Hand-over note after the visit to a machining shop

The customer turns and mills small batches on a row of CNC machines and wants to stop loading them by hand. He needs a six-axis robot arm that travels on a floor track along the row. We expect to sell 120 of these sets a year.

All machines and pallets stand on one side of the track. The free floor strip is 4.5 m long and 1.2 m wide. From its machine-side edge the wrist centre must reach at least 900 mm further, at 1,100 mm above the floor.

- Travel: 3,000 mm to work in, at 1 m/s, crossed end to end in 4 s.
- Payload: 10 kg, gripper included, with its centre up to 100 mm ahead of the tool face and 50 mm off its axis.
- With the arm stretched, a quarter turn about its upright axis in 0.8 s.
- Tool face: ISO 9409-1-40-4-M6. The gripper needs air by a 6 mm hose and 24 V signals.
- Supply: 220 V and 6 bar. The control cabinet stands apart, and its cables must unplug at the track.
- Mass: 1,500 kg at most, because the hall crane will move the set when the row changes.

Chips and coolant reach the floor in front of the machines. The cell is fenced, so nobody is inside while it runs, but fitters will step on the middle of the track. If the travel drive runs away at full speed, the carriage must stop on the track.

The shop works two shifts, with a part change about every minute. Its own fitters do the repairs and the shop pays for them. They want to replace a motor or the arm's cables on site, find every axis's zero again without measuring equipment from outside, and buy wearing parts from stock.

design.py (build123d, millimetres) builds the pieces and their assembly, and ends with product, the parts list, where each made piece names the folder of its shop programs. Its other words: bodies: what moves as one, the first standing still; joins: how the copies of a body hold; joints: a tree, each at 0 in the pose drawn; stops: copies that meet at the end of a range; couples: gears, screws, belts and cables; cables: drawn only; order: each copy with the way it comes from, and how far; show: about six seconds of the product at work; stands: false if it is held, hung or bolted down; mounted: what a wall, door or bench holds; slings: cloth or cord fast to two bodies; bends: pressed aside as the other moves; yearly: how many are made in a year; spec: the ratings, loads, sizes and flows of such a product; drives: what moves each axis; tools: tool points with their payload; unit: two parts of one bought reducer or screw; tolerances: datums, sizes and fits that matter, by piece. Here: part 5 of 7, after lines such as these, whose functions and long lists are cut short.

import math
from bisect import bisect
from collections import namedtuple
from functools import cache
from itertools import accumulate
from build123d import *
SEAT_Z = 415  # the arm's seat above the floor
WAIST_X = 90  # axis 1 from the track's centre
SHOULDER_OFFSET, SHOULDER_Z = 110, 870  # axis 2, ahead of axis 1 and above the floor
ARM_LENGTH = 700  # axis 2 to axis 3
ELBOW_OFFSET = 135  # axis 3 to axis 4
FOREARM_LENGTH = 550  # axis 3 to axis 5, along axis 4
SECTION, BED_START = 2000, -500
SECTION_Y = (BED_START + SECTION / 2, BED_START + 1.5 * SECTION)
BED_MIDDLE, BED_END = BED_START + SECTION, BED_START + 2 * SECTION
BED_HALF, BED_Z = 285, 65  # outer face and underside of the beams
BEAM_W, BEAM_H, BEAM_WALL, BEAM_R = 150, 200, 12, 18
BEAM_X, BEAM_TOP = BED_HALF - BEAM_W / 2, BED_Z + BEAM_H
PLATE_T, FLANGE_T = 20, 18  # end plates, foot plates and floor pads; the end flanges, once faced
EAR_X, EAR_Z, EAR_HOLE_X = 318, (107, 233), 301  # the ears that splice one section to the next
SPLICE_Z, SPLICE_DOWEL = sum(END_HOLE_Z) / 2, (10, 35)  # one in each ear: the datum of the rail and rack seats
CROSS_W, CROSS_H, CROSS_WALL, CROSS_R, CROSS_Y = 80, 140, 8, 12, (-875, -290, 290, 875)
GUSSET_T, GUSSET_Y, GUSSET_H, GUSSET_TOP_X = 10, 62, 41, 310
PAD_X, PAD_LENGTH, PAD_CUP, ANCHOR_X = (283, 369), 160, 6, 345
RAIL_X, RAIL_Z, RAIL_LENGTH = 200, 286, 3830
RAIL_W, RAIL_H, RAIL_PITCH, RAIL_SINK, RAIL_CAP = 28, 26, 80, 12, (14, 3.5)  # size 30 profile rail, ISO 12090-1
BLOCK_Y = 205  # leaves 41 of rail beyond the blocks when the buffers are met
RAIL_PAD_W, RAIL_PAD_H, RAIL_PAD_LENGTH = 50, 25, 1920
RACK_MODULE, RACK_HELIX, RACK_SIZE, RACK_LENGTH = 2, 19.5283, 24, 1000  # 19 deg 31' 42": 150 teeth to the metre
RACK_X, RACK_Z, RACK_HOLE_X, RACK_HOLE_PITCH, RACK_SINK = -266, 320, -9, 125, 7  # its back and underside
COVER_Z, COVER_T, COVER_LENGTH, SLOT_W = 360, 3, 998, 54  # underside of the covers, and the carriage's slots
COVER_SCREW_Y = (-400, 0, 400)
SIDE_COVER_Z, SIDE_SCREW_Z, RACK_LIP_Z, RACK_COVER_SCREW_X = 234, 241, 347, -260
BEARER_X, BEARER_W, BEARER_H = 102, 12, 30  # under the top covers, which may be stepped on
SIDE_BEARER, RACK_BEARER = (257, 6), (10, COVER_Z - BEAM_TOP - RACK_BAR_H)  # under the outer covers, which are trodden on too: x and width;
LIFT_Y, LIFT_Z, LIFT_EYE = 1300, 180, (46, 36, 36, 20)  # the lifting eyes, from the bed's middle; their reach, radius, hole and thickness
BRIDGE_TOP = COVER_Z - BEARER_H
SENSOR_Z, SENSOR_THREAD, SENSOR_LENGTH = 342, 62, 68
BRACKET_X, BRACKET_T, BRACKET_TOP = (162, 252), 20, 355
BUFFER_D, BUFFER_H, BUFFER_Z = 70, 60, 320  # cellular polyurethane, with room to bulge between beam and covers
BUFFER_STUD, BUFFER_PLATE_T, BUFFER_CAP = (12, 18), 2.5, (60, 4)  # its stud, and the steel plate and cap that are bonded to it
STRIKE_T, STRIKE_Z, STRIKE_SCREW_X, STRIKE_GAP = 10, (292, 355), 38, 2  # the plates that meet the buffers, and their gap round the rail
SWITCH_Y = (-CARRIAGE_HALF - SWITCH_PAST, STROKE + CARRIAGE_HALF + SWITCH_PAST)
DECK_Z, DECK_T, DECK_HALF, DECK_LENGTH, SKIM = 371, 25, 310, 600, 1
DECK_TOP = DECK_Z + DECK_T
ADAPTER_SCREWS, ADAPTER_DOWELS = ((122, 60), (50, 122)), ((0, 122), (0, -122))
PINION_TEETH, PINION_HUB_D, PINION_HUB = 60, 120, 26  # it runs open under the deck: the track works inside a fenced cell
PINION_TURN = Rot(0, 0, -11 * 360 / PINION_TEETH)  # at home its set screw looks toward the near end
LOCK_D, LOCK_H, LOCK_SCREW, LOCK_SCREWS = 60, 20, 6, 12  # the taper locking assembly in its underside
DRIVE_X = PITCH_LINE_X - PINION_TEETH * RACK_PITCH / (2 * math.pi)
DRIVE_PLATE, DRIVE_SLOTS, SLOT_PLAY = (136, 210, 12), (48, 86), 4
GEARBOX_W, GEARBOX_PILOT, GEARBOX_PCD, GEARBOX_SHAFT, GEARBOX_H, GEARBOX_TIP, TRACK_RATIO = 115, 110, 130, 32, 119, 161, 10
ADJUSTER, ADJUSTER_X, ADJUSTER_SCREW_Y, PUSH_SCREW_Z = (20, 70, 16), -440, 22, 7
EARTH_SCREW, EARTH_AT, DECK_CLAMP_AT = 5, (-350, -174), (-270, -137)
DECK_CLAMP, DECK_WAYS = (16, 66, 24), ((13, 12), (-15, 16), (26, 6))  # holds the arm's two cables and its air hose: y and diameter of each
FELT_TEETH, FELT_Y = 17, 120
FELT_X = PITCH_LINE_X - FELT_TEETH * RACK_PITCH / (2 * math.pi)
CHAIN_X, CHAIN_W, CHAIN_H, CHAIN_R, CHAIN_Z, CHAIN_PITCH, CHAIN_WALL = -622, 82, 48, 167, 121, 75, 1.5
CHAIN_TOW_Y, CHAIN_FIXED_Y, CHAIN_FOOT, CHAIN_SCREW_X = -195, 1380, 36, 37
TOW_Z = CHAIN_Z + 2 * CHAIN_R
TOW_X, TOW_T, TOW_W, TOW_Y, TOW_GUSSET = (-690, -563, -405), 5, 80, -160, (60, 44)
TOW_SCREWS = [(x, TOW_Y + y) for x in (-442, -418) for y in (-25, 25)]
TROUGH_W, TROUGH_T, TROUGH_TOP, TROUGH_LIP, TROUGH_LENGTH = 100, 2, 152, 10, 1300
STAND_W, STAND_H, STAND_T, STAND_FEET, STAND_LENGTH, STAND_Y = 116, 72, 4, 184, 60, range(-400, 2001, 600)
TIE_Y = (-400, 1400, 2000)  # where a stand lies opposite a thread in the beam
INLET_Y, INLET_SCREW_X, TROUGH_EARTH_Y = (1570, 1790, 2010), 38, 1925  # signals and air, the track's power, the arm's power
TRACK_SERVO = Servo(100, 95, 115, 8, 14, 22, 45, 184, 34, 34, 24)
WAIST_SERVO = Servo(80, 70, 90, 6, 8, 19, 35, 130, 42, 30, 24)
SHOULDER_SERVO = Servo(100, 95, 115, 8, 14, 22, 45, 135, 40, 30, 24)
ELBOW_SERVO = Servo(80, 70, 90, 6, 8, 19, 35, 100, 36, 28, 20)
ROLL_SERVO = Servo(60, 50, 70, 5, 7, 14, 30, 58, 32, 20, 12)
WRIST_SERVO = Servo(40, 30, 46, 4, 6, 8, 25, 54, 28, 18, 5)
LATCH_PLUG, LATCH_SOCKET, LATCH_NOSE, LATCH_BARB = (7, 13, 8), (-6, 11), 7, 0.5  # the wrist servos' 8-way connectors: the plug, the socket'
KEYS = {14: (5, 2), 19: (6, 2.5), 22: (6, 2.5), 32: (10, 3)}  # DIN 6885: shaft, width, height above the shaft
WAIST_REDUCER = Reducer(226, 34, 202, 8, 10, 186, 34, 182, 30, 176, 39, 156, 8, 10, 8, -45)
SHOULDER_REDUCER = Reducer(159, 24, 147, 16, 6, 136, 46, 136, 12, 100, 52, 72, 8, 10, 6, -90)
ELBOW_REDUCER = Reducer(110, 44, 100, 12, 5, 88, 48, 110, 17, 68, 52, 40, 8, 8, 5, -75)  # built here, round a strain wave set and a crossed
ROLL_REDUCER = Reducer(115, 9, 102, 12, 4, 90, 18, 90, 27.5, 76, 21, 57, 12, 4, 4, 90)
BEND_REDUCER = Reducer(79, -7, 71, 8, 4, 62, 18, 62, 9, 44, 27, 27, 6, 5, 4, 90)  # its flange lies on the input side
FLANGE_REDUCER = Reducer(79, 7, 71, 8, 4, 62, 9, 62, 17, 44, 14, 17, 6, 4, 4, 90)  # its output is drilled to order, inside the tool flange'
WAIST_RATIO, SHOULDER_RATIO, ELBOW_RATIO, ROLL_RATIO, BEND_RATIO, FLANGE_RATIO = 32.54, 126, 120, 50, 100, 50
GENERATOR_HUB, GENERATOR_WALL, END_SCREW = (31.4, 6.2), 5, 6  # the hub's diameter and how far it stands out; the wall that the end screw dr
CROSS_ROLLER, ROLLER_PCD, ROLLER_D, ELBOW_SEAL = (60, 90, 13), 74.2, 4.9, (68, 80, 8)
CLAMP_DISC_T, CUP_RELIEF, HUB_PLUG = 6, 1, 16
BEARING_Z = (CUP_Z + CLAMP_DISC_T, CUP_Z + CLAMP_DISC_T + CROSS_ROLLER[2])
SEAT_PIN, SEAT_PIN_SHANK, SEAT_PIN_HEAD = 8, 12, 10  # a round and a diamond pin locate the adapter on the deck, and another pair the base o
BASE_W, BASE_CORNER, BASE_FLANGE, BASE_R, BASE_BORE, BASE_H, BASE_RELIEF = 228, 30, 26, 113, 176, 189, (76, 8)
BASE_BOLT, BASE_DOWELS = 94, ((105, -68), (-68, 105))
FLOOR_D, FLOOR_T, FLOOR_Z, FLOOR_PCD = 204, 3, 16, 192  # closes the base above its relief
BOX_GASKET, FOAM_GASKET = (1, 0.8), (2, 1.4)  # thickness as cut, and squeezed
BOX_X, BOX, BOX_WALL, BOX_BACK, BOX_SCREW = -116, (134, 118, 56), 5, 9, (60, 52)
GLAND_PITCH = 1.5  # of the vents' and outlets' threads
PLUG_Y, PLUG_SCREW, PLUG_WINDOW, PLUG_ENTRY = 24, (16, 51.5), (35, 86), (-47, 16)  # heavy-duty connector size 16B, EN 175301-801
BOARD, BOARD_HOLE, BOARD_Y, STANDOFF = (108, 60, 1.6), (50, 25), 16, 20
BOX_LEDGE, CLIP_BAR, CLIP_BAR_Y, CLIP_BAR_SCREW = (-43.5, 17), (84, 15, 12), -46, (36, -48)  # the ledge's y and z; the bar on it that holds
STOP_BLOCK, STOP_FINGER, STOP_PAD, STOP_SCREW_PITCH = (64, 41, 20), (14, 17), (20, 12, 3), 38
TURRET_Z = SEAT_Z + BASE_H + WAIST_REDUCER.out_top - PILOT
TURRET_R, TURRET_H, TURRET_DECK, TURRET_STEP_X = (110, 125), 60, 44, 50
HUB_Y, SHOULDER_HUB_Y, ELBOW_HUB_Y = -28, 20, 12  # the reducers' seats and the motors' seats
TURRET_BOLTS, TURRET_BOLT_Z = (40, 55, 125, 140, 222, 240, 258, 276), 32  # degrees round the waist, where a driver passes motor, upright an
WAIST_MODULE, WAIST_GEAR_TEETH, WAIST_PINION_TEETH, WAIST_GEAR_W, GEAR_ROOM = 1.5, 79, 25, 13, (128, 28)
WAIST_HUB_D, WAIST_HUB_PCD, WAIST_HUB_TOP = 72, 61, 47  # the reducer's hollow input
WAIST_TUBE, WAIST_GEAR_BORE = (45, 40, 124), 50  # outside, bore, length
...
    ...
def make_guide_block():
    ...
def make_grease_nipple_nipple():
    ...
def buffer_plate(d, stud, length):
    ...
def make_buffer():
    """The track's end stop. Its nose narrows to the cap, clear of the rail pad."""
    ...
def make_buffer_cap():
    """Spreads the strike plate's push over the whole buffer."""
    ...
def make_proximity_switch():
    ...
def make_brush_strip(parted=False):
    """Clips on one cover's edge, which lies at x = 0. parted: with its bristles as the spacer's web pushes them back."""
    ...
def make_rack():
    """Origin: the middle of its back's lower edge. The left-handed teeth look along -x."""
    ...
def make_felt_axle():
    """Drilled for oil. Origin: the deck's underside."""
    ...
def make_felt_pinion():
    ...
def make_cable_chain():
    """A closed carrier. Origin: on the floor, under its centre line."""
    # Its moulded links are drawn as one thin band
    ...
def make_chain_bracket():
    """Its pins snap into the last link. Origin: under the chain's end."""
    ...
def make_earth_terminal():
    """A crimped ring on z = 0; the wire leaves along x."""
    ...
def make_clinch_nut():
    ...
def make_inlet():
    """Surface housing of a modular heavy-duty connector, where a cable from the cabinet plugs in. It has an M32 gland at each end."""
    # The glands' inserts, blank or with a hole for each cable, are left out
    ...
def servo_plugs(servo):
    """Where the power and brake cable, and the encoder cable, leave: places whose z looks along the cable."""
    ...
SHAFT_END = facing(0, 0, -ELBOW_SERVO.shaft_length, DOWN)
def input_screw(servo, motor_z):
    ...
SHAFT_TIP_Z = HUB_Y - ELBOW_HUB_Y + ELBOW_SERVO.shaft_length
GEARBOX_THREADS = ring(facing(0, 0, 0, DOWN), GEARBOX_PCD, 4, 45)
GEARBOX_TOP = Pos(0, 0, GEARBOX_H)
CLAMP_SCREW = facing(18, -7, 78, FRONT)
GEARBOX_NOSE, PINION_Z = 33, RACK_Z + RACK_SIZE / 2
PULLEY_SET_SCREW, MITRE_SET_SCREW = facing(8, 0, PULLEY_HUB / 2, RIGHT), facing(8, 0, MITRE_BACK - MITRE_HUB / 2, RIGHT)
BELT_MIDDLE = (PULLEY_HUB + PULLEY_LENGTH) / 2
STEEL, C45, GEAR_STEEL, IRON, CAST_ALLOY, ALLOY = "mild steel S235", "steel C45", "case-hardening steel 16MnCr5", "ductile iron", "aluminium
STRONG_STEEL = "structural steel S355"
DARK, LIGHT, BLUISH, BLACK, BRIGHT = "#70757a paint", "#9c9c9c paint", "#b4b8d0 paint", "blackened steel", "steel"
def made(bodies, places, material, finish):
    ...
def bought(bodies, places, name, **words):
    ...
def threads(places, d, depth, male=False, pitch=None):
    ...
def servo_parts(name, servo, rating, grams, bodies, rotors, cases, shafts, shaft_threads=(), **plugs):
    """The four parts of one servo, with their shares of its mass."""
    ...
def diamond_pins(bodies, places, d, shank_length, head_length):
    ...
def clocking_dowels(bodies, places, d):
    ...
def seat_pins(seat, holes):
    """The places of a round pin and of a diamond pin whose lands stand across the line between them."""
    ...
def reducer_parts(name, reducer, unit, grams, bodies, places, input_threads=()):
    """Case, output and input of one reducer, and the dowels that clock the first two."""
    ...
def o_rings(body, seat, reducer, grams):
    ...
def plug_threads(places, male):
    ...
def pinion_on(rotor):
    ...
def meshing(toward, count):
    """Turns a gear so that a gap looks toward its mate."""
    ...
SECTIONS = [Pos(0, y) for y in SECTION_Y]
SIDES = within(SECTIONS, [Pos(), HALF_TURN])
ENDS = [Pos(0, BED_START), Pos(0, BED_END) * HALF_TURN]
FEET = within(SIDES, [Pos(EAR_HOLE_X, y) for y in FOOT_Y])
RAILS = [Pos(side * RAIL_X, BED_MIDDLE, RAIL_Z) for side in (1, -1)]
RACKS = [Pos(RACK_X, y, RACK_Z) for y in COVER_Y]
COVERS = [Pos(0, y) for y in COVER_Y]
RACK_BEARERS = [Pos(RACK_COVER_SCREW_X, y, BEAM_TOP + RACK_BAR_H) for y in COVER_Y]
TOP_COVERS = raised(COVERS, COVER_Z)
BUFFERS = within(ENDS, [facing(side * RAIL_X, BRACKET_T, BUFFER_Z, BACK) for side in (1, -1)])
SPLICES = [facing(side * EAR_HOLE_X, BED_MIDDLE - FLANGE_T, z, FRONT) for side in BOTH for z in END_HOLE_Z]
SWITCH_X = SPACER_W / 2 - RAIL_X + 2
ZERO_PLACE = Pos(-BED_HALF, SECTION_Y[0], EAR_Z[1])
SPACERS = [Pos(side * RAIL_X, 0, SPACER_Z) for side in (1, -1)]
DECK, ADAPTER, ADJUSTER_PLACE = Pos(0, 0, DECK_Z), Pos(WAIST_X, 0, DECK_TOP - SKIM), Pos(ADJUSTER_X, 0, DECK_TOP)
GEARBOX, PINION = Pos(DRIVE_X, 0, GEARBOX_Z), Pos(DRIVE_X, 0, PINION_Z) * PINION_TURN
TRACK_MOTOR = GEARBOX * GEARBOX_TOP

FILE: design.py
STANDS = [Pos(CHAIN_X, y) for y in STAND_Y]
TIES = [Pos(0, y) for y in TIE_Y]
STRIP_LINES = [Pos(side * RAIL_X - way * SLOT_W / 2, 0, COVER_Z + COVER_T / 2) * Rot(0, 0, 90 - 90 * way) for side in (1, -1) for way in (1, -1)]

BASE = Pos(WAIST_X, 0, SEAT_Z)
ADAPTER_PINS, BASE_PINS = seat_pins(ADAPTER, ADAPTER_DOWELS), seat_pins(BASE, BASE_DOWELS)
TURRET = Pos(WAIST_X, 0, TURRET_Z)
ARM = Pos(WAIST_X + SHOULDER_OFFSET, 0, SHOULDER_Z)
ELBOW = ARM * Pos(0, 0, ARM_LENGTH)
ROLL = ELBOW * ROLL_AXIS
WRIST = ELBOW * Pos(FOREARM_LENGTH, 0, ELBOW_OFFSET)
EARTH_POINTS = [*[Pos(0, y, BED_Z + BEAM_H / 2) * EARTH_HOLE for y in (SECTION_Y[0] + CROSS_Y[-1], SECTION_Y[1] + CROSS_Y[0])], Pos(*EARTH_AT, DECK_TOP) * HALF_TURN, TROUGH_EARTH, ARM * ARM_EARTH]
EARTH_BODIES, EARTH_WASHER_T = ["bed", "bed", "carriage", "bed", "lower arm"], 0.6

BASE_BOX, WAIST_DRIVE = BASE * BOX_PLACE * Pos(0, 0, BOX_GASKET[1]), BASE * WAIST_SEAT
BOARD_PLACE = BASE_BOX * facing(0, BOARD_Y, BOX[2] - BOX_BACK - STANDOFF, DOWN)
WAIST_INPUT = WAIST_DRIVE * Rot(0, 0, 90)
WAIST_GEAR = WAIST_INPUT * Pos(0, 0, WAIST_HUB_TOP)
WAIST_MOTOR, WAIST_ROTOR = TURRET * WAIST_MOTOR_SEAT * HALF_TURN, TURRET * WAIST_MOTOR_SEAT * meshing(-90, WAIST_PINION_TEETH)
SHOULDER_DRIVE, SHOULDER_ROTOR = TURRET * SHOULDER_SEAT, TURRET * SHOULDER_MOTOR_SEAT
SHOULDER_MOTOR = SHOULDER_ROTOR * Rot(0, 0, 90)
ELBOW_DRIVE, ELBOW_ROTOR = ELBOW * ELBOW_SEAT, ELBOW * ELBOW_MOTOR_SEAT
ELBOW_MOTOR = ELBOW_ROTOR * Rot(0, 0, -90)
SHOULDER_INPUT_SCREW = input_screw(SHOULDER_SERVO, HUB_Y - SHOULDER_HUB_Y)
HUB_COVERS = within([ARM], HUB_COVER_PLACES)
HOLDERS = raised([cover * way for cover, way in zip(HUB_COVERS, HOLDER_WAYS)], HUB_COVER_T)
ELBOW_BEARING = ELBOW_DRIVE * Pos(0, 0, BEARING_Z[0])
OUTLETS = within([ELBOW], OUTLET_PLACES)
TOOL_PLUG = facing(0, 0, -OUTLET_WALL, DOWN)
CLIPS, CLIP_BODIES = [*within([BASE_BOX], BOX_CLIPS), ROLL * CLIP_POST * Pos(-P_CLIP_HX, 0, CLIP_POST_H)], ["carriage", "carriage", "elbow"]
ROLL_DRIVE, ROLL_GEAR = ROLL * Pos(0, 0, CASE_SEAT_X), ROLL * facing(0, 0, CASE_SEAT_X + ROLL_HUB_END, DOWN)
ROLL_CASE = ROLL * ROLL_SEAT
ROLL_MOTOR = ROLL * facing(ROLL_MOTOR_Y, 0, CASE_MOTOR_X, DOWN) * HALF_TURN
ROLL_ROTOR = ROLL_MOTOR * meshing(0, ROLL_PINION_TEETH)
BELT_SIDES = within([WRIST], WRIST_SIDES)  # the near belt rolls the flange, the far one bends the wrist
MOTOR_PLATES = [side * WRIST_MOTOR_AT for side in BELT_SIDES]
WRIST_MOTORS = [plate * Rot(0, 180, 0) for plate in MOTOR_PLATES]
WRIST_SOCKETS = within(BELT_SIDES, SOCKET_PLACES)
CABLE_DISC_PLACE = ROLL * Pos(0, 0, FOREARM_FLANGE[1] - WRIST_SPIGOT[1] - CABLE_DISC[1])
ROLL_PLUGS = within([ROLL_MOTOR], servo_plugs(ROLL_SERVO))
PULLEY_TURN = 180 / PULLEY_TEETH - BELT_SLANT
PULLEYS = within(MOTOR_PLATES + BELT_SIDES, [Pos(0, 0, PULLEY_Y - WRIST_HALF) * Rot(0, 0, PULLEY_TURN)])
PULLEY_BODIES = ["flange rotor", "bend rotor", "mitre shaft", "bend input"]
BEND_DRIVE, FLANGE_DRIVE, TRUNNION = WRIST * BEND_SEAT * Rot(180, 0, 0), WRIST * FLANGE_SEAT, WRIST * TRUNNION_SEAT
MITRES = [WRIST * facing(0, 0, 0, FRONT) * Rot(0, 0, PULLEY_TURN), WRIST * facing(0, 0, 0, RIGHT, FRONT) * meshing(-PULLEY_TURN, MITRE_TEETH)]
MITRE_BODIES = ["mitre shaft", "flange input"]
SHAFT_BEARINGS = [TRUNNION * Pos(0, 0, z) for z in (TRUNNION_IN, TRUNNION_OUT - SHAFT_BEARING[2])]
NOSE, TOOL = FLANGE_DRIVE * Pos(0, 0, FLANGE_REDUCER.flange), FLANGE_DRIVE * Pos(0, 0, FLANGE_REDUCER.out_top)
TRACK_GEARBOX = f"planetary gearbox {TRACK_RATIO}:1, {GEARBOX_W} frame"
RACK_SET = f"helical rack set, module {RACK_MODULE}, hardened and ground: racks {RACK_SIZE} x {RACK_SIZE} x {RACK_LENGTH}, pinion z{PINION_TEETH}, felt pinion z{FELT_TEETH} on its axle"
BRUSH = "edge-clip brush strip for 3 mm sheet, 25 mm polyamide bristles"
BUFFER_UNIT = "cellular polyurethane buffer {} x {} with steel cap and M{} x {} stud, rated 180 J at 1 m/s over a stroke of 36".format(BUFFER_D, BUFFER_H, *BUFFER_STUD)
BUMPER_UNIT = f"polyurethane bumper {BUMPER_D} x {BUMPER_D}, 92 Shore A, with M8 stud"
PULLEY_UNIT = f"timing pulley HTD 3M, {PULLEY_TEETH} teeth, bore {SHAFT_D}"
SPACER_UNIT = "ground spacer ring {} x {} x {}, sold in steps of 0.05"
ELBOW_SET = f"high-torque strain wave reducer, cup component set size 32, 178 N m, 459 peak, {ELBOW_RATIO}:1"
ROLLER_UNIT = "crossed roller bearing {} x {} x {}, split outer ring, 24.3 kN".format(*CROSS_ROLLER)
CLIP_UNIT = f"rubber-lined steel retaining clip {P_CLIP_D} x {P_CLIP_W}, long legs for an M5 cap screw"
LATCH_UNIT = "8-way, 3 mm pitch, 600 V 5 A, keyed one way for power and another for signals"
SEAT_DOWEL = f"ISO2338 {SEAT_PIN}x{SEAT_PIN_SHANK + SEAT_PIN_HEAD}"
TAPPING_SCREW = "TAPPING {}x{}".format(*TAPPING)

PARTS = {
    "Beam": made("bed", within(SIDES, [Pos(BEAM_X, 0, BED_Z)]), STEEL, LIGHT),
    "End flange": made("bed", within(SIDES, [Pos(BEAM_X, -SECTION / 2, SPLICE_Z), Pos(BEAM_X, SECTION / 2, SPLICE_Z) * OVER]), STEEL, LIGHT),
    "Cross member": made("bed", within(SECTIONS, [Pos(0, y, BED_Z + BEAM_H / 2) for y in CROSS_Y]), STEEL, LIGHT),
    "Cover bridge": made("bed", within(SECTIONS, [Pos(0, y) for y in CROSS_Y]), STEEL, LIGHT),
    "Cover bearer": made("bed", within(SIDES, [Pos(BEARER_X, 0, BRIDGE_TOP)]), STEEL, LIGHT),
    "Side cover bearer": made("bed", within(SECTIONS, [Pos(SIDE_BEARER[0], 0, BEAM_TOP)]), STEEL, LIGHT),
    "Rail pad": made("bed", within([Pos(0, BED_MIDDLE + side * RAIL_PAD_LENGTH / 2) * turn for side in BOTH for turn in (Pos(), HALF_TURN)], [Pos(RAIL_X, 0, BEAM_TOP)]), STEEL, LIGHT),
    "Rack bar": made("bed", within(SECTIONS, [Pos(RACK_X, 0, BEAM_TOP)]), STEEL, LIGHT),
    "Foot plate": made("bed", raised(FEET, BED_Z - PLATE_T), STEEL, LIGHT),
    "Foot gusset": made("bed", within(FEET, [Pos(BED_HALF - EAR_HOLE_X, side * GUSSET_Y, BED_Z) for side in BOTH]), STEEL, LIGHT),
    "Lifting eye": made("bed", [Pos(0, BED_MIDDLE + end * LIFT_Y, LIFT_Z) * turn * Pos(BED_HALF, 0) for end in BOTH for turn in (Pos(), HALF_TURN)], STEEL, LIGHT),
    "Floor pad": made("bed", FEET, STEEL, LIGHT),
    "Levelling screw": bought("bed", raised(FEET, PLATE_T - PAD_CUP + 90), "ISO4026 M16x90"),
    "Levelling nut": bought("bed", raised(FEET, BED_Z), "ISO4032 M16"),
    "Hold-down screw": bought("bed", within(raised(FEET, BED_Z - PLATE_T), HOLD_DOWN_HOLES), "ISO4762 M12x60"),
    "Splice dowel": bought("bed", [facing(side * EAR_HOLE_X, BED_MIDDLE + SPLICE_DOWEL[1] / 2, SPLICE_Z, FRONT) for side in BOTH], "ISO2338 {}x{}".format(*SPLICE_DOWEL)),
    "Splice screw": bought("bed", SPLICES, "ISO4762 M12x50"),
    "Splice nut": bought("bed", raised(SPLICES, -2 * FLANGE_T - 10.8), "ISO4032 M12"),
    "Rail": bought("bed", RAILS, f"profile rail size 30, {RAIL_LENGTH} long", material="steel", finish=BRIGHT, grams=17000),
    "Rail screw": bought("bed", raised(within(RAILS, RAIL_HOLES), -RAIL_SINK), "ISO4762 M8x25"),
    "Rail cap": bought("bed", within(RAILS, RAIL_HOLES), "press-in cap for the M8 holes of a size 30 rail", material="acetal (POM)", finish="black plastic", grams=0.7),
    "Rack": bought("bed", RACKS, RACK_SET, material="steel", finish=BLACK, grams=4000),
    "Rack screw": bought("bed", raised(within(RACKS, RACK_HOLES), -RACK_SINK), "ISO4762 M6x30"),
    "End plate": made("bed", ENDS, STEEL, LIGHT),
    "End plate screw": bought("bed", within(ENDS, END_HOLES), "ISO4762 M12x35"),
    "Buffer bracket": made("bed", within(ENDS, [Pos(0, BRACKET_T / 2) * turn * Pos(RAIL_X, 0, BEAM_TOP) for turn in (Pos(), HALF_TURN)]), STEEL, LIGHT),
    "Buffer plate": bought("bed", BUFFERS, BUFFER_UNIT, material="steel", finish="zinc steel", grams=90, threads=threads([Pos()], *BUFFER_STUD, True)),
    "Buffer": bought("bed", BUFFERS, BUFFER_UNIT, material="rubber PU", finish="black rubber", grams=110),
    "Buffer cap": bought("bed", BUFFERS, BUFFER_UNIT, material="steel", finish="zinc steel", grams=90),
    "Limit switch": bought("bed", [facing(SWITCH_X, y, SENSOR_Z, RIGHT) for y in SWITCH_Y], "inductive proximity switch M12x1, long body, 24 V PNP, 4 mm", material="brass", finish="nickel", grams=32, threads=threads([Pos(0, 0, SENSOR_THREAD)], 12, SENSOR_THREAD - 1, True, 1)),
    "Switch nut": bought("bed", [facing(x - BEARER_X - BEARER_W / 2, y, SENSOR_Z, RIGHT) for y in SWITCH_Y for x in (-6, BEARER_W)], "ISO4035 M12x1"),
    "Top cover": made("bed", TOP_COVERS, STEEL, LIGHT),
    "Side cover": made("bed", COVERS, STEEL, LIGHT),
    "Rack cover": made("bed", COVERS, STEEL, LIGHT),
    "Parted brush strip": bought("bed", within(COVERS[:1], STRIP_LINES), BRUSH, material="PA6", finish="black plastic", grams=120, flexible=True),
    "Brush strip": bought("bed", [cover * line for line in STRIP_LINES for cover in COVERS[1:]], BRUSH, material="PA6", finish="black plastic", grams=120, flexible=True),
    "Top cover screw": bought("bed", within(TOP_COVERS, TOP_COVER_HOLES), "ISO7380 M5x10"),
    "Side cover screw": bought("bed", within(COVERS, [facing(BED_HALF + COVER_T, y, SIDE_SCREW_Z, RIGHT) for y in COVER_SCREW_Y]), "ISO7380 M5x10"),
    "Rack cover bearer": made("bed", RACK_BEARERS, STEEL, LIGHT),
    "Rack cover screw": bought("bed", raised(within(RACK_BEARERS, RACK_BEARER_HOLES), COVER_T), "ISO7380 M5x45"),
    "Zero block": made("bed", ZERO_PLACE, STEEL, LIGHT),
    "Zero block screw": bought("bed", raised(within([ZERO_PLACE], ZERO_HOLES), -12), "ISO4762 M5x30"),
    "Trough stand": made("bed", STANDS, STEEL, LIGHT),
    "Trough cradle": made("bed", STANDS, STEEL, LIGHT),
    "Trough": made("bed", [Pos(CHAIN_X, y) for y in TROUGH_Y], STEEL, LIGHT),
    "Trough tie": made("bed", TIES, STEEL, LIGHT),
    "Trough tie screw": bought("bed", within(TIES, [TIE_BEAM_HOLE]), "ISO4762 M5x16"),
    "Tie foot screw": bought("bed", within(TIES, [TIE_FOOT_HOLE]), "ISO4762 M4x16"),
    "Cable chain": bought("bed", Pos(CHAIN_X, 0), f"closed cable carrier {CHAIN_W} x {CHAIN_H}, radius {CHAIN_R}", material="PA6", finish="#b4b8d0 plastic", grams=2890, flexible=True),
    "Chain bracket": bought(["bed", "carriage"], [Pos(CHAIN_X, CHAIN_FIXED_Y, CHAIN_Z), Pos(CHAIN_X, CHAIN_TOW_Y, TOW_Z)], "end bracket with tie comb, which clips on the cable carrier", material="steel", finish=BLUISH, grams=130),
    "Inlet": bought("bed", [Pos(CHAIN_X, y, CHAIN_Z) for y in INLET_Y], "heavy-duty connector size 16B for four modules, keyed, 500 V, in a surface housing with two glands", material="aluminium", finish=LIGHT, grams=520),
    "Trough screw": bought("bed", raised(TROUGH_HOLES, 4), "ISO4762 M5x10"),
    "Trough nut": bought("bed", within([*TROUGH_HOLES, TROUGH_EARTH], [Pos(0, 0, -TROUGH_T) * OVER]), "CLINCH M5"),
    "Earth washer": bought(EARTH_BODIES, EARTH_POINTS, "serrated lock washer DIN 6798 M5", material="steel", finish="zinc steel", grams=0.3),
    "Earth terminal": bought(EARTH_BODIES, raised(EARTH_POINTS, EARTH_WASHER_T), "crimp ring terminal M5, 4-6 mm2", material="copper", finish="tin", grams=1.8),
    "Earth screw": bought(EARTH_BODIES, raised(EARTH_POINTS, EARTH_WASHER_T + 1), f"ISO4762 M{EARTH_SCREW}x10"),

    "Guide block": bought("carriage", [Pos(side * RAIL_X, end * BLOCK_Y, RAIL_Z) * Rot(0, 0, 90 - 90 * end) for side in (1, -1) for end in BOTH], "flanged guide block size 30, recirculating balls, top grease port", material="steel", finish=BRIGHT, grams=1090, threads=threads(BLOCK_THREADS, 10, 16)),
    "Block spacer": made("carriage", SPACERS, STEEL, BLACK),
    "Block screw": bought("carriage", raised(within(SPACERS, SPACER_HOLES), -10), "ISO4762 M10x25"),
    "Strike plate": made("carriage", within(SPACERS, SPACER_ENDS), STEEL, BLACK),
    "Strike plate screw": bought("carriage", raised(within(within(SPACERS, SPACER_ENDS), STRIKE_HOLES), STRIKE_T), "ISO7380 M6x20"),
    "Carriage plate": made("carriage", DECK, STEEL, LIGHT),
    "Web screw": bought("carriage", raised(within([DECK], WEB_HOLES), -12), "ISO4762 M10x25"),
    "Grease nipple": bought("carriage", within([DECK], NIPPLE_HOLES), "grease nipple M6, DIN 71412 A, straight", material="zinc steel", finish="zinc steel", grams=3.1, threads=threads([Pos()], 6, 5.5, True)),
    "Skirt": made("carriage", within([DECK], SKIRT_PLACES), ALLOY, BLUISH),
    "Skirt screw": bought("carriage", raised(within(within([DECK], SKIRT_PLACES), SKIRT_HOLES), DECK_T - 7), "ISO4762 M6x30"),
    "Felt axle": bought("carriage", DECK * Pos(FELT_X, FELT_Y), RACK_SET, material="steel", finish=BRIGHT, grams=80, threads=threads([Pos(0, 0, 10)], 10, 10, True)),
    "Felt pinion": bought("felt pinion", Pos(FELT_X, FELT_Y, PINION_Z), RACK_SET, material="felt", finish="#d8d2c0 felt", grams=10),
    "Lubricator": bought("carriage", Pos(FELT_X, FELT_Y, DECK_TOP), "single-point lubricator 60 ml, M10", material="PA6", finish="#b4b8d0 plastic", grams=110, threads=threads([Pos()], 10, 10, True)),
    "Arm adapter": made("carriage", ADAPTER, STEEL, LIGHT),
    "Adapter dowel": bought("carriage", ADAPTER_PINS[0], SEAT_DOWEL),
    "Adapter diamond pin": diamond_pins("carriage", ADAPTER_PINS[1], SEAT_PIN, SEAT_PIN_SHANK, SEAT_PIN_HEAD),
    "Adapter screw": bought("carriage", raised(within([ADAPTER], ADAPTER_HOLES), -11), "ISO4762 M10x25"),
    "Drive plate": made("carriage", GEARBOX * Pos(0, 0, -DRIVE_PLATE[2]), STEEL, BLACK),
    "Drive plate washer": bought("carriage", within([GEARBOX], DRIVE_HOLES), "ISO7089 M10"),
    "Drive plate screw": bought("carriage", raised(within([GEARBOX], DRIVE_HOLES), 2), "ISO4762 M10x35"),
    "Gearbox": bought("carriage", GEARBOX, TRACK_GEARBOX, material="steel", finish=BLUISH, grams=5200, threads=threads(GEARBOX_THREADS, 8, 12) + threads(servo_holes(GEARBOX_TOP, TRACK_SERVO), 8, 18)),
    "Gearbox output": bought("pinion", GEARBOX * PINION_TURN, TRACK_GEARBOX, material="steel", finish=BLUISH, grams=1900),
    "Gearbox input": bought("track rotor", GEARBOX, TRACK_GEARBOX, material="steel", finish=BRIGHT, grams=1000, threads=threads([CLAMP_SCREW * Pos(0, 0, -8)], 5, 16)),
    "Gearbox screw": bought("carriage", raised(within([GEARBOX], GEARBOX_THREADS), DRIVE_PLATE[2]), "ISO4762 M8x22"),
    "Clamp screw": bought("track rotor", GEARBOX * CLAMP_SCREW, "ISO4762 M5x20"),
    "Pinion": bought("pinion", PINION, RACK_SET, material="steel", finish=BLACK, grams=4300, threads=threads([PINION_SET_SCREW * Pos(0, 0, -24)], 8, 17)),
    "Pinion set screw": bought("pinion", PINION * PINION_SET_SCREW * Pos(0, 0, 16 + KEYS[GEARBOX_SHAFT][1] + (GEARBOX_SHAFT - PINION_HUB_D) / 2), "ISO4026 M8x16"),
    "Locking assembly": bought("pinion", facing(DRIVE_X, 0, RACK_Z + LOCK_H + LOCK_SCREW, DOWN), f"taper locking assembly (shaft-hub clamp) {GEARBOX_SHAFT} x {LOCK_D}, 700 N m, 44 kN", material="steel", finish=BRIGHT, grams=320),
    **servo_parts("Track", TRACK_SERVO, "2 kW 220 V", 7500, "carriage", "track rotor", TRACK_MOTOR, TRACK_MOTOR),
    "Track motor screw": bought("carriage", raised(servo_holes(TRACK_MOTOR, TRACK_SERVO), TRACK_SERVO.flange), "ISO4762 M8x30"),
    "Adjuster": made("carriage", ADJUSTER_PLACE, STEEL, BLACK),
    "Adjuster screw": bought("carriage", raised(within([ADJUSTER_PLACE], ADJUSTER_HOLES), ADJUSTER[2] - 7), "ISO4762 M6x20"),
    "Push screw": bought("carriage", facing(DRIVE_X - DRIVE_PLATE[0] / 2 - 40, 0, DECK_TOP + PUSH_SCREW_Z, LEFT), "ISO4017 M6x40"),
    "Push screw nut": bought("carriage", facing(ADJUSTER_X - ADJUSTER[0] / 2, 0, DECK_TOP + PUSH_SCREW_Z, LEFT), "ISO4032 M6"),
    "Tow bracket": made("carriage", Pos(0, TOW_Y), STRONG_STEEL, LIGHT),
    "Tow gusset": made("carriage", Pos(TOW_X[1], TOW_Y, DECK_TOP + TOW_T), STRONG_STEEL, LIGHT),
    "Tow bracket screw": bought("carriage", [Pos(x, y, DECK_TOP + TOW_T) for x, y in TOW_SCREWS], "ISO4762 M6x16"),
    "Chain screw": bought("carriage", raised(TOW_CHAIN_HOLES, 4), "ISO4762 M5x10"),
    "Deck clamp": bought("carriage", Pos(*DECK_CLAMP_AT, DECK_TOP), "three-way cable clamp, 16, 12 and 6 mm", material="PA6", finish="black plastic", grams=20),
    "Deck clamp screw": bought("carriage", Pos(*DECK_CLAMP_AT, DECK_TOP + DECK_CLAMP[2]), "ISO4762 M5x30"),

    "Base": made("carriage", BASE, IRON, DARK),
    "Base floor": made("carriage", BASE * FLOOR_PLACE, STEEL, DARK),
    "Base floor screw": bought("carriage", raised(within([BASE * FLOOR_PLACE], FLOOR_HOLES), FLOOR_T), "ISO7380 M4x10"),
    "Base dowel": bought("carriage", BASE_PINS[0], SEAT_DOWEL),
    "Base diamond pin": diamond_pins("carriage", BASE_PINS[1], SEAT_PIN, SEAT_PIN_SHANK, SEAT_PIN_HEAD),
    "Base screw": bought("carriage", corners(BASE * Pos(0, 0, BASE_FLANGE - 2), BASE_BOLT, BASE_BOLT), "ISO4762 M16x40"),
    "Base grease plug": bought("carriage", WAIST_DRIVE * WAIST_DRAIN, "ISO4026 M8x8"),
    "Stop block": made("carriage", BASE * STOP_PLACE, STRONG_STEEL, DARK),
    "Stop pad": bought("carriage", [BASE * STOP_PLACE * facing(side * STOP_FINGER[0] / 2, -STOP_FINGER[1] / 2, STOP_BLOCK[2] / 2, (side, 0, 0), UP) for side in BOTH],
                       "self-adhesive polyurethane pad {} x {} x {}, 92 Shore A".format(*STOP_PAD), material="rubber", finish="black rubber", grams=1),
    "Stop block screw": bought("carriage", raised(within([BASE * STOP_PLACE], STOP_HOLES), STOP_BLOCK[2] - 10), "ISO4762 M10x25"),
    "Connector box": made("carriage", BASE_BOX, ALLOY, DARK),
    "Box gasket": made("carriage", BASE * BOX_PLACE, "rubber NBR", "black rubber"),
    "Box screw": bought("carriage", corners(BASE_BOX * Pos(0, 0, BOX[2] - 16), *BOX_SCREW), "ISO4762 M5x50"),
    "Base plug": bought("carriage", within([BASE_BOX], PLUG_PLACES), "heavy-duty connector size 16B for four modules, keyed, 500 V", material="aluminium", finish=DARK, grams=290),
    "Plug screw": bought("carriage", [BASE_BOX * hole for place in raised(PLUG_PLACES, 4) for hole in corners(place, *PLUG_SCREW)], "ISO4762 M4x12"),

    "Vent": bought("carriage", BASE_BOX * BOX_VENTS[0], "pressure vent M12x1.5", material="PA6", finish="#70757a plastic", grams=5, threads=threads([Pos()], 12, BOX_WALL, True, GLAND_PITCH)),
    "Blanking plug": bought("carriage", BASE_BOX * BOX_VENTS[1], "blanking plug M12x1.5", material="brass", finish=BLACK, grams=9, threads=threads([Pos()], 12, BOX_WALL, True, GLAND_PITCH)),
    "Stand-off": bought("carriage", within([BASE_BOX], BOARD_HOLES), f"hexagon stand-off M3x{STANDOFF}, male and female", material="brass", finish="nickel", grams=4, threads=threads([Pos()], 3, 5, True) + threads([Pos(0, 0, STANDOFF)], 3, 7)),
    "Backup board": made("carriage", BOARD_PLACE, "FR4", "green plastic"),
    "Board screw": bought("carriage", raised(within([BASE_BOX], BOARD_HOLES), STANDOFF + BOARD[2]), "ISO4762 M3x6"),
    "Clip bar": made("carriage", BASE_BOX, ALLOY, "aluminium"),
    "Clip bar screw": bought("carriage", raised(within([BASE_BOX], CLIP_BAR_HOLES), CLIP_BAR[2]), "ISO4762 M4x20"),
    "Clip band": bought(CLIP_BODIES, CLIPS, CLIP_UNIT, material="zinc steel", finish="zinc steel", grams=7.3),
    "Clip liner": bought(CLIP_BODIES, CLIPS, CLIP_UNIT, material="rubber", finish="black rubber", grams=1.9, flexible=True),
    "Clip screw": bought(CLIP_BODIES, within(CLIPS, [Pos(P_CLIP_HX, 0, P_CLIP_LEGS)]), "ISO4762 M5x12"),
    **reducer_parts("Waist", WAIST_REDUCER, f"hollow cycloidal reducer, 490 N m, {WAIST_RATIO}:1", (10500, 3550, 1100), ("carriage", "turret", "waist gear"), (WAIST_DRIVE, WAIST_DRIVE, WAIST_INPUT),
                    threads(ring(Pos(0, 0, WAIST_HUB_TOP), WAIST_HUB_PCD, 6, 30), 5, 11)),
    "Waist O-ring": o_rings("carriage", WAIST_DRIVE, WAIST_REDUCER, 2),
    "Waist case screw": bought("carriage", raised(case_holes(WAIST_DRIVE, WAIST_REDUCER), WAIST_REDUCER.flange - 11), "ISO4762 M10x40"),
    "Waist seal": bought("waist gear", WAIST_DRIVE * Pos(0, 0, 2 - WAIST_REDUCER.spigot_length), "shaft seal 45 x 62 x 8 NBR", material="rubber NBR", finish="black rubber", grams=16),
    "Waist gear": made("waist gear", WAIST_GEAR, GEAR_STEEL, BRIGHT),
    "Waist gear screw": bought("waist gear", ring(WAIST_GEAR * Pos(0, 0, WAIST_GEAR_W - 2), WAIST_HUB_PCD, 6, 30), "ISO4762 M5x20"),

    "Turret": made("turret", TURRET, IRON, DARK),
    "Waist tube": made("turret", TURRET * Pos(0, 0, TURRET_DECK - 1), C45, BRIGHT),
    "Tube seal": bought("turret", TURRET * Pos(0, 0, TUBE_SEAL_Z[0]), f"slit multi-hole cable grommet for a {WAIST_TUBE[1]} mm bore", material="rubber NBR", finish="black rubber", grams=15),
    "Turret screw": bought("turret", raised(within([TURRET], TURRET_HOLES), TURRET_BOLT_Z), "ISO4762 M10x45"),
    "Stop lug": made("turret", TURRET * LUG_PLACE, STRONG_STEEL, DARK),
    "Stop lug screw": bought("turret", raised(within([TURRET * LUG_PLACE], LUG_HOLES), LUG_T - 10), "ISO4762 M10x20"),
    "Turret grease plug": bought("turret", within([TURRET], [*SHOULDER_GREASE_HOLES, WAIST_FILL_HOLE]), "ISO4026 M8x8"),
    **servo_parts("Waist", WAIST_SERVO, "1.2 kW 220 V", 4300, "turret", "waist rotor", WAIST_MOTOR, WAIST_ROTOR),
    "Waist pinion": made("waist rotor", pinion_on(WAIST_ROTOR), GEAR_STEEL, BRIGHT),
    "Waist pinion screw": bought("waist rotor", pinion_on(WAIST_ROTOR) * facing(0, WAIST_SERVO.shaft / 2 + 6, WAIST_PINION[3] / 2, BACK), "ISO4026 M5x6"),
    "Waist motor screw": bought("turret", raised(servo_holes(WAIST_MOTOR, WAIST_SERVO), WAIST_SERVO.flange), "ISO4762 M6x16"),
    "Cable guard": made("turret", TURRET, "PA12", DARK),
    "Harness clamp": bought("turret", TURRET * CLAMP_PLACE, "four-way cable clamp", material="PA6", finish="black plastic", grams=8),
    "Harness clamp screw": bought("turret", TURRET * CLAMP_PLACE * Pos(0, 0, CLAMP_H - 6), "ISO4762 M5x20"),
    "Conduit elbow": bought("turret", TURRET * GUARD_NOSE, f"divisible elbow fitting M25 for {CONDUIT_D} mm conduit", material="PA6", finish="#70757a plastic", grams=22, threads=threads([Pos()], 25, 9, True)),
    "Gland nut": bought("turret", TURRET * GUARD_NOSE * Pos(0, 0, -GUARD_NOSE_WALL - 4), "divisible lock nut M25x1.5", material="PA6", finish="#70757a plastic", grams=2, threads=threads([Pos(0, 0, 4)], 25, 4)),
    "Guard screw": bought("turret", [TURRET * Pos(x, y, GUARD_SEAT_Z + 8) for x, y in GUARD_SCREWS], "ISO4762 M5x16"),
    **reducer_parts("Shoulder", SHOULDER_REDUCER, f"cycloidal reducer size 42, 412 N m, 1029 peak, {SHOULDER_RATIO}:1", (4700, 1300, 300), ("turret", "lower arm", "shoulder rotor"), [SHOULDER_DRIVE] * 3, threads([SHOULDER_INPUT_SCREW], 5, 7)),
    "Input gear screw": bought("shoulder rotor", SHOULDER_DRIVE * SHOULDER_INPUT_SCREW * Pos(0, 0, -1), "ISO4026 M5x6"),
    "Shoulder O-ring": o_rings("turret", SHOULDER_DRIVE, SHOULDER_REDUCER, 1),
    "Shoulder case screw": bought("turret", raised(case_holes(SHOULDER_DRIVE, SHOULDER_REDUCER), SHOULDER_REDUCER.flange), "ISO4762 M6x35"),
    **servo_parts("Shoulder", SHOULDER_SERVO, "1.5 kW 220 V", 6000, "turret", "shoulder rotor", SHOULDER_MOTOR, SHOULDER_ROTOR),
    "Shoulder motor screw": bought("turret", raised(servo_holes(SHOULDER_MOTOR, SHOULDER_SERVO), SHOULDER_SERVO.flange), "ISO4762 M8x30"),

    "Lower arm": made("lower arm", ARM, IRON, DARK),
    "Bumper plate": bought("lower arm", within([ARM], BUMPER_SEATS), BUMPER_UNIT, material="steel", finish="zinc steel", grams=13, threads=threads([Pos()], *BUMPER_STUD, True)),
    "Bumper": bought("lower arm", within([ARM], BUMPER_SEATS), BUMPER_UNIT, material="rubber", finish="black rubber", grams=13),
    "Shoulder screw": bought("lower arm", output_holes(ARM * facing(0, ARM_FLOOR_Y, 0, FRONT), SHOULDER_REDUCER), "ISO4762 M10x35"),
    "Elbow screw": bought("lower arm", output_holes(ELBOW * facing(0, ARM_FLOOR_Y, 0, FRONT), ELBOW_REDUCER), "ISO4762 M8x35"),
    "Shoulder cover": made("lower arm", HUB_COVERS[0], "aluminium 5052-H32", DARK),
    "Elbow cover": made("lower arm", HUB_COVERS[1], "aluminium 5052-H32", DARK),
    "Hub cover screw": bought("lower arm", [cover * hole for cover, holes in zip(raised(HUB_COVERS, HUB_COVER_T), HUB_COVER_HOLES) for hole in holes], "ISO7380 M4x10"),
    "Conduit holder": made("lower arm", HOLDERS, "PA12", DARK),
    "Holder foot screw": bought("lower arm", raised(within(HOLDERS, within(HOLDER_FOOT_HOLES, [OVER])), HUB_COVER_T), TAPPING_SCREW),
    "Holder lid": made("lower arm", HOLDERS, "PA12", DARK),
    "Holder lid screw": bought("lower arm", within(HOLDERS, HOLDER_LID_HOLES), TAPPING_SCREW),

    "Elbow housing": made("elbow", ELBOW, CAST_ALLOY, DARK),
    "Elbow reducer case": bought("elbow", ELBOW_DRIVE, ELBOW_SET, material="cast iron", finish=BRIGHT, grams=445),
    "Elbow reducer output": bought("lower arm", ELBOW_DRIVE, ELBOW_SET, material="steel", finish=BRIGHT, grams=178),
    "Elbow reducer input": bought("elbow rotor", ELBOW_DRIVE, ELBOW_SET, material="steel", finish=BRIGHT, grams=267),
    "Elbow bearing outer ring": bought("elbow", ELBOW_BEARING, ROLLER_UNIT, material="steel", finish=BRIGHT, grams=173),
    "Elbow bearing inner ring": bought("lower arm", ELBOW_BEARING, ROLLER_UNIT, material="steel", finish=BRIGHT, grams=127),
    "Bearing ring": made("elbow", ELBOW_DRIVE, C45, BLACK),
    "Bearing cap": made("elbow", ELBOW_DRIVE, C45, BLACK),
    "Elbow seal": bought("elbow", ELBOW_DRIVE * facing(0, 0, ELBOW_REDUCER.body_top, DOWN), "shaft seal {} x {} x {} NBR".format(*ELBOW_SEAL), material="rubber NBR", finish="black rubber", grams=14),
    "Elbow hub": made("lower arm", ELBOW_DRIVE, C45, BRIGHT),
    "Clamp disc": made("lower arm", ELBOW_DRIVE, C45, BRIGHT),
    "Cup washer": made("lower arm", ELBOW_DRIVE, C45, BRIGHT),
    "Cup screw": bought("lower arm", output_holes(ELBOW_DRIVE * facing(0, 0, CUP_WASHER_Z, DOWN), ELBOW_REDUCER), "ISO4762 M8x25"),
    "Hub plug": bought("lower arm", ELBOW_DRIVE * Pos(0, 0, ELBOW_REDUCER.out_top), f"ISO4026 M{HUB_PLUG}x{HUB_PLUG}"),
    "Elbow dowel": clocking_dowels("lower arm", ELBOW_DRIVE * output_pin(ELBOW_REDUCER) * Pos(0, 0, -ELBOW_REDUCER.pin), ELBOW_REDUCER.pin),
    "Elbow case screw": bought("elbow", raised(within([ELBOW_DRIVE], SPLINE_HOLES), ELBOW_REDUCER.flange), "ISO4762 M5x70"),
    **servo_parts("Elbow", ELBOW_SERVO, "750 W 220 V", 3300, "elbow", "elbow rotor", ELBOW_MOTOR, ELBOW_ROTOR, threads([SHAFT_END], END_SCREW, 16)),
    "End screw": bought("elbow rotor", ELBOW_DRIVE * Pos(0, 0, SHAFT_TIP_Z + GENERATOR_WALL), f"ISO4762 M{END_SCREW}x16"),
    "Elbow motor screw": bought("elbow", raised(servo_holes(ELBOW_MOTOR, ELBOW_SERVO), ELBOW_SERVO.flange), "ISO4762 M6x20"),
    "Elbow grease plug": bought("elbow", within([ELBOW], ELBOW_GREASE_HOLES), "ISO4026 M8x8"),
    "Conduit gland": bought("elbow", ELBOW * ENTRY_PLACE, f"divisible straight fitting M{PLUG_WAY} for {CONDUIT_D} mm conduit", material="PA6", finish="#70757a plastic", grams=16, threads=threads([Pos()], PLUG_WAY, 9, True)),
    "Motor cable gland": bought("elbow", ELBOW * EXIT_PLACE, f"divisible cable gland M{PLUG_WAY} with a slit two-hole insert", material="PA6", finish="#70757a plastic", grams=18, threads=threads([Pos()], PLUG_WAY, 9, True)),
    "Tool socket": bought("elbow", OUTLETS[0], "panel feed-through M12x1, 8-way, 30 V 2 A, with M16x1.5 thread", material="brass", finish="nickel", grams=34,
                          threads=threads([Pos()], OUTLET_THREADS[0], 10, True, GLAND_PITCH) + plug_threads([TOOL_PLUG], True)),
    "Air union": bought("elbow", OUTLETS[1], "bulkhead union M12x1.5, push-in at both ends, for 6 mm hose", material="brass", finish="nickel", grams=20, threads=threads([Pos()], OUTLET_THREADS[1], 10, True, GLAND_PITCH)),
    "Rear gasket": made("elbow", ELBOW, "foam", "black rubber"),
    "Rear cover": made("elbow", ELBOW, "PA12", DARK),
    "Rear cover screw": bought("elbow", raised(within([ELBOW], REAR_HOLES), 3), "ISO4762 M4x12"),
    "Roll gear case": made("elbow", ROLL, ALLOY, DARK),
    "Gear case screw": bought("elbow", raised(within([ROLL], CASE_HOLES), ELBOW_FRONT + CASE_FLANGE), "ISO4762 M5x20"),
    "Clip post": bought("elbow", ROLL * CLIP_POST, f"hexagon stand-off M5x{CLIP_POST_H}, male and female", material="steel", finish="zinc steel", grams=10, threads=threads([Pos()], 5, 7, True) + threads([Pos(0, 0, CLIP_POST_H)], 5, 11)),
    "Roll seal": bought("elbow", ROLL * Pos(0, 0, CASE_MOTOR_X), "shaft seal 25 x 35 x 7 NBR", material="rubber NBR", finish="black rubber", grams=6),
    **servo_parts("Roll", ROLL_SERVO, "200 W 220 V", 1500, "elbow", "roll rotor", ROLL_MOTOR, ROLL_ROTOR, threads=plug_threads(servo_plugs(ROLL_SERVO), True)),
    "Roll motor screw": bought("elbow", raised(servo_holes(ROLL_MOTOR, ROLL_SERVO), ROLL_SERVO.flange), "ISO4762 M5x16"),
    "Roll pinion": made("roll rotor", pinion_on(ROLL_ROTOR), GEAR_STEEL, BRIGHT),
    "Roll pinion screw": bought("roll rotor", pinion_on(ROLL_ROTOR) * facing(0, ROLL_SERVO.shaft / 2 + 6, ROLL_PINION[3] / 2, BACK), "ISO4026 M4x6"),
    **reducer_parts("Roll", ROLL_REDUCER, f"hollow strain wave reducer size 25, {ROLL_RATIO}:1", (1600, 300, 200), ("elbow", "forearm", "roll gear"), (ROLL_CASE, ROLL_DRIVE, ROLL_DRIVE),
                    threads(ring(facing(0, 0, ROLL_HUB_END, DOWN), ROLL_HUB_PCD, 6, 30), 3, 5.4)),
    "Roll case screw": bought("elbow", raised(case_holes(ROLL_CASE, ROLL_REDUCER), ROLL_REDUCER.flange), "ISO4762 M4x16"),
    "Roll gear": made("roll gear", ROLL_GEAR, GEAR_STEEL, BRIGHT),
    "Roll gear screw": bought("roll gear", ring(ROLL_GEAR * Pos(0, 0, ROLL_GEAR_W - 2), ROLL_HUB_PCD, 6, 30), "ISO4762 M3x14"),

    "Forearm": made("forearm", ROLL, CAST_ALLOY, DARK),
    "Roll tube": made("forearm", ROLL * Pos(0, 0, FOREARM_WEB[1]), C45, BRIGHT),
    "Forearm screw": bought("forearm", output_holes(ROLL * Pos(0, 0, FOREARM_SEAT_X), ROLL_REDUCER), "ISO4762 M4x20"),
    "Cable disc": made("forearm", CABLE_DISC_PLACE, "rubber NBR", "black rubber"),
    "Wrist housing": made("forearm", WRIST, CAST_ALLOY, DARK),
    "Wrist screw": bought("forearm", corners(ROLL * facing(0, 0, FOREARM_FLANGE[0], DOWN), *WRIST_BOLT), "ISO4762 M6x30"),
    "Wrist dowel": clocking_dowels("forearm", ROLL * Pos(WRIST_DOWEL_Y, 0, FOREARM_FLANGE[1] - WRIST_DOWEL), WRIST_DOWEL),
    "Zero plug": bought("forearm", WRIST * BEND_ZERO_HOLE, f"ISO4026 M{ZERO_PLUG}x{ZERO_PLUG}"),
    "Motor plate": made("forearm", MOTOR_PLATES, STEEL, "zinc steel"),
    "Motor plate screw": bought("forearm", raised(within(MOTOR_PLATES, MOTOR_PLATE_HOLES), MOTOR_PLATE_T), "ISO4762 M4x12"),
    **servo_parts("Wrist", WRIST_SERVO, "100 W 220 V", 700, "forearm", PULLEY_BODIES[:2], WRIST_MOTORS, [pulley * Pos(0, 0, WRIST_HALF - PULLEY_Y) * Rot(180, 0, 0) for pulley in PULLEYS[:2]]),
    "Wrist motor screw": bought("forearm", [hole for motor in raised(WRIST_MOTORS, WRIST_SERVO.flange) for hole in servo_holes(motor, WRIST_SERVO)], "ISO4762 M4x10"),
    "Socket holder": made("forearm", BELT_SIDES, "PA12", "black plastic"),
    "Socket holder screw": bought("forearm", raised(within(BELT_SIDES, SOCKET_HOLDER_HOLES), SOCKET_FOOT[2]), "ISO4762 M3x8"),
    "Wrist socket": bought("forearm", WRIST_SOCKETS, f"snap-in panel socket, {LATCH_UNIT}", material="PA6", finish="black plastic", grams=2),
    "Lead plug": bought("forearm", raised(WRIST_SOCKETS, LATCH_SOCKET[1]), f"latching plug on a servo's lead, {LATCH_UNIT}", material="PA6", finish="black plastic", grams=2),
    "Harness socket": bought("elbow", [*ROLL_PLUGS, OUTLETS[0] * TOOL_PLUG], "keyed cable socket M12x1: 630 V 8 A for power, coded otherwise for signals", material="PA6", finish="black plastic", grams=8, threads=plug_threads([Pos()], False)),
    "Pulley": bought(PULLEY_BODIES[:2], PULLEYS[:2], f"{PULLEY_UNIT}, with flanges", material="aluminium", finish="aluminium", grams=14, threads=threads([PULLEY_SET_SCREW], 4, 4)),
    "Plain pulley": bought(PULLEY_BODIES[2:], PULLEYS[2:], f"{PULLEY_UNIT}, without flanges", material="aluminium", finish="aluminium", grams=13, threads=threads([PULLEY_SET_SCREW], 4, 4)),
    "Pulley screw": bought(PULLEY_BODIES, within(PULLEYS, [PULLEY_SET_SCREW * Pos(0, 0, -SHAFT_FLAT)]), "ISO4026 M4x4"),
    "Belt": bought("forearm", within(MOTOR_PLATES, [Pos(0, 0, PULLEY_Y - WRIST_HALF + BELT_MIDDLE) * Rot(0, 0, -BELT_SLANT)]), f"timing belt HTD {BELT_TEETH * BELT_PITCH}-3M-{BELT_W}", material="rubber CR", finish="black rubber", grams=6, flexible=True),
    "Wrist gasket": made("forearm", BELT_SIDES, "foam", "black rubber"),
    "Wrist cover": made("forearm", BELT_SIDES, "PA12", DARK),
    "Wrist cover screw": bought("forearm", raised(within(BELT_SIDES, WRIST_COVER_HOLES), 4), "ISO4762 M4x10"),
    **reducer_parts("Bend", BEND_REDUCER, f"strain wave reducer size 17 with input shaft, {BEND_RATIO}:1", (540, 125, 18), ("forearm", "wrist", "bend input"),
                    (BEND_DRIVE, BEND_DRIVE, PULLEYS[3] * Pos(0, 0, BEND_SEAT_Y - PULLEY_Y) * Rot(180, 0, 0))),
    "Bend case screw": bought("forearm", case_holes(WRIST * BEND_SEAT * Pos(0, 0, -BEND_REDUCER.flange), BEND_REDUCER), "ISO4762 M4x16"),
    "Trunnion bearing outer ring": bought("forearm", WRIST * facing(0, TRUNNION_BEARING_Y, 0, FRONT), "ball bearing 6810-2RS, 50 x 65 x 7", material="steel", finish=BRIGHT, grams=32),

    "Trunnion bearing inner ring": bought("wrist", WRIST * facing(0, TRUNNION_BEARING_Y, 0, FRONT), "ball bearing 6810-2RS, 50 x 65 x 7", material="steel", finish=BRIGHT, grams=20),
    "Wrist body": made("wrist", WRIST, ALLOY, DARK),
    "Bend screw": bought("wrist", output_holes(WRIST * facing(0, BEND_OUTPUT_Y - BODY_WEB, 0, FRONT), BEND_REDUCER), "ISO4762 M5x14"),
    "Trunnion": made("wrist", TRUNNION, C45, BRIGHT),
    "Bearing retainer": made("wrist", TRUNNION * Pos(0, 0, JOURNAL_END), STEEL, "zinc steel"),
    "Trunnion screw": bought("wrist", within([TRUNNION], raised(TRUNNION_HOLES, TRUNNION_OUT)), "ISO4762 M3x25"),
    "Shaft bearing outer ring": bought("wrist", SHAFT_BEARINGS, "BEARING 688"),
    "Shaft bearing inner ring": bought("mitre shaft", SHAFT_BEARINGS, "BEARING 688"),
    "Mitre shaft": made("mitre shaft", MITRES[0], C45, BRIGHT),
    "Mitre gear": bought(MITRE_BODIES, MITRES, f"mitre gear module 1, {MITRE_TEETH} teeth, hardened, bore {SHAFT_D}", material="steel", finish=BLACK, grams=13, threads=threads([MITRE_SET_SCREW], 4, 4)),
    "Mitre shim": bought(MITRE_BODIES, raised(MITRES, MITRE_BACK), SPACER_UNIT.format(SHAFT_D, *MITRE_SHIM), material="steel", finish=BRIGHT, grams=0.4),
    "Pulley spacer": bought("mitre shaft", TRUNNION * Pos(0, 0, TRUNNION_OUT), SPACER_UNIT.format(SHAFT_D, *PULLEY_SPACER), material="steel", finish=BRIGHT, grams=1.2),
    "Mitre gear screw": bought(MITRE_BODIES, within(MITRES, [MITRE_SET_SCREW * Pos(0, 0, -SHAFT_FLAT)]), "ISO4026 M4x4"),
    **reducer_parts("Flange", FLANGE_REDUCER, f"strain wave reducer size 17 with input shaft, {FLANGE_RATIO}:1", (540, 125, 18), ("wrist", "tool flange", "flange input"),
                    (FLANGE_DRIVE, FLANGE_DRIVE, MITRES[1] * Pos(0, 0, FLANGE_SEAT_X))),
    "Nose ring": made("wrist", NOSE, ALLOY, DARK),
    "Nose seal": bought("wrist", NOSE * Pos(0, 0, NOSE_H - NOSE_SEAL[2]), "shaft seal 50 x 58 x 4 NBR", material="rubber NBR", finish="black rubber", grams=4),
    "Nose screw": bought("wrist", raised(case_holes(NOSE, FLANGE_REDUCER), NOSE_T), "ISO4762 M4x20"),
    "Tool flange": made("tool flange", TOOL, C45, BLACK),
    "Tool flange screw": bought("tool flange", output_holes(TOOL * Pos(0, 0, TOOL_WEB), FLANGE_REDUCER), "ISO4762 M4x10"),
}


def places(name):
    return PARTS[name].places


def standard(name):
    return screw(PARTS[name].entry["bought"])


if __name__ == "__main__":
    assembly = Compound(children=[
        *[place * make_beam() for place in places("Beam")],  # Beam
        *[place * make_end_flange() for place in places("End flange")],  # End flange
        *[place * make_cross_member() for place in places("Cross member")],  # Cross member
        *[place * make_cover_bridge() for place in places("Cover bridge")],  # Cover bridge
        *[place * make_cover_bearer() for place in places("Cover bearer")],  # Cover bearer
        *[place * make_side_cover_bearer() for place in places("Side cover bearer")],  # Side cover bearer
        *[place * make_rail_pad() for place in places("Rail pad")],  # Rail pad
        *[place * make_rack_bar() for place in places("Rack bar")],  # Rack bar
        *[place * make_foot_plate() for place in places("Foot plate")],  # Foot plate
        *[place * make_foot_gusset() for place in places("Foot gusset")],  # Foot gusset
        *[place * make_lifting_eye() for place in places("Lifting eye")],  # Lifting eye
        *[place * make_floor_pad() for place in places("Floor pad")],  # Floor pad
        *[place * standard("Levelling screw") for place in places("Levelling screw")],  # Levelling screw
        *[place * nut(16, 24, 14.8) for place in places("Levelling nut")],  # Levelling nut
        *[place * standard("Hold-down screw") for place in places("Hold-down screw")],  # Hold-down screw
        *[place * dowel(*SPLICE_DOWEL) for place in places("Splice dowel")],  # Splice dowel
        *[place * standard("Splice screw") for place in places("Splice screw")],  # Splice screw
        *[place * nut(12, 18, 10.8) for place in places("Splice nut")],  # Splice nut
        *[place * make_rail() for place in places("Rail")],  # Rail
        *[place * standard("Rail screw") for place in places("Rail screw")],  # Rail screw
        *[place * make_rail_cap() for place in places("Rail cap")],  # Rail cap

        *[place * make_rack() for place in places("Rack")],  # Rack
        *[place * standard("Rack screw") for place in places("Rack screw")],  # Rack screw
        *[place * make_end_plate() for place in places("End plate")],  # End plate
        *[place * standard("End plate screw") for place in places("End plate screw")],  # End plate screw
        *[place * make_buffer_bracket() for place in places("Buffer bracket")],  # Buffer bracket
        *[place * buffer_plate(BUFFER_D, *BUFFER_STUD) for place in places("Buffer plate")],  # Buffer plate
        *[place * make_buffer() for place in places("Buffer")],  # Buffer
        *[place * make_buffer_cap() for place in places("Buffer cap")],  # Buffer cap
        *[place * make_proximity_switch() for place in places("Limit switch")],  # Limit switch
        *[place * nut(12, 18, 6) for place in places("Switch nut")],  # Switch nut
        *[place * make_top_cover() for place in places("Top cover")],  # Top cover
        *[place * make_side_cover() for place in places("Side cover")],  # Side cover
        *[place * make_rack_cover() for place in places("Rack cover")],  # Rack cover
        *[place * make_brush_strip(parted=True) for place in places("Parted brush strip")],  # Parted brush strip
        *[place * make_brush_strip() for place in places("Brush strip")],  # Brush strip
        *[place * standard("Top cover screw") for place in places("Top cover screw")],  # Top cover screw
        *[place * standard("Side cover screw") for place in places("Side cover screw")],  # Side cover screw
        *[place * make_rack_cover_bearer() for place in places("Rack cover bearer")],  # Rack cover bearer
        *[place * standard("Rack cover screw") for place in places("Rack cover screw")],  # Rack cover screw
        *[place * make_zero_block() for place in places("Zero block")],  # Zero block
        *[place * standard("Zero block screw") for place in places("Zero block screw")],  # Zero block screw
        *[place * make_trough_stand() for place in places("Trough stand")],  # Trough stand
        *[place * make_trough_cradle() for place in places("Trough cradle")],  # Trough cradle
        *[place * make_trough() for place in places("Trough")],  # Trough
        *[place * make_trough_tie() for place in places("Trough tie")],  # Trough tie
        *[place * standard("Trough tie screw") for place in places("Trough tie screw")],  # Trough tie screw
        *[place * standard("Tie foot screw") for place in places("Tie foot screw")],  # Tie foot screw
        *[place * make_cable_chain() for place in places("Cable chain")],  # Cable chain
        *[place * make_chain_bracket() for place in places("Chain bracket")],  # Chain bracket
        *[place * make_inlet() for place in places("Inlet")],  # Inlet
        *[place * standard("Trough screw") for place in places("Trough screw")],  # Trough screw
        *[place * make_clinch_nut() for place in places("Trough nut")],  # Trough nut
        *[place * sleeve(5.3, 10, EARTH_WASHER_T) for place in places("Earth washer")],  # Earth washer
        *[place * make_earth_terminal() for place in places("Earth terminal")],  # Earth terminal
        *[place * standard("Earth screw") for place in places("Earth screw")],  # Earth screw
        *[place * make_guide_block() for place in places("Guide block")],  # Guide block
        *[place * make_block_spacer() for place in places("Block spacer")],  # Block spacer
        *[place * standard("Block screw") for place in places("Block screw")],  # Block screw
        *[place * make_strike_plate() for place in places("Strike plate")],  # Strike plate
        *[place * standard("Strike plate screw") for place in places("Strike plate screw")],  # Strike plate screw
        *[place * make_carriage_plate() for place in places("Carriage plate")],  # Carriage plate
        *[place * standard("Web screw") for place in places("Web screw")],  # Web screw
        *[place * make_grease_nipple_nipple() for place in places("Grease nipple")],  # Grease nipple
        *[place * make_skirt() for place in places("Skirt")],  # Skirt
        *[place * standard("Skirt screw") for place in places("Skirt screw")],  # Skirt screw
        *[place * make_felt_axle() for place in places("Felt axle")],  # Felt axle
        *[place * make_felt_pinion() for place in places("Felt pinion")],  # Felt pinion
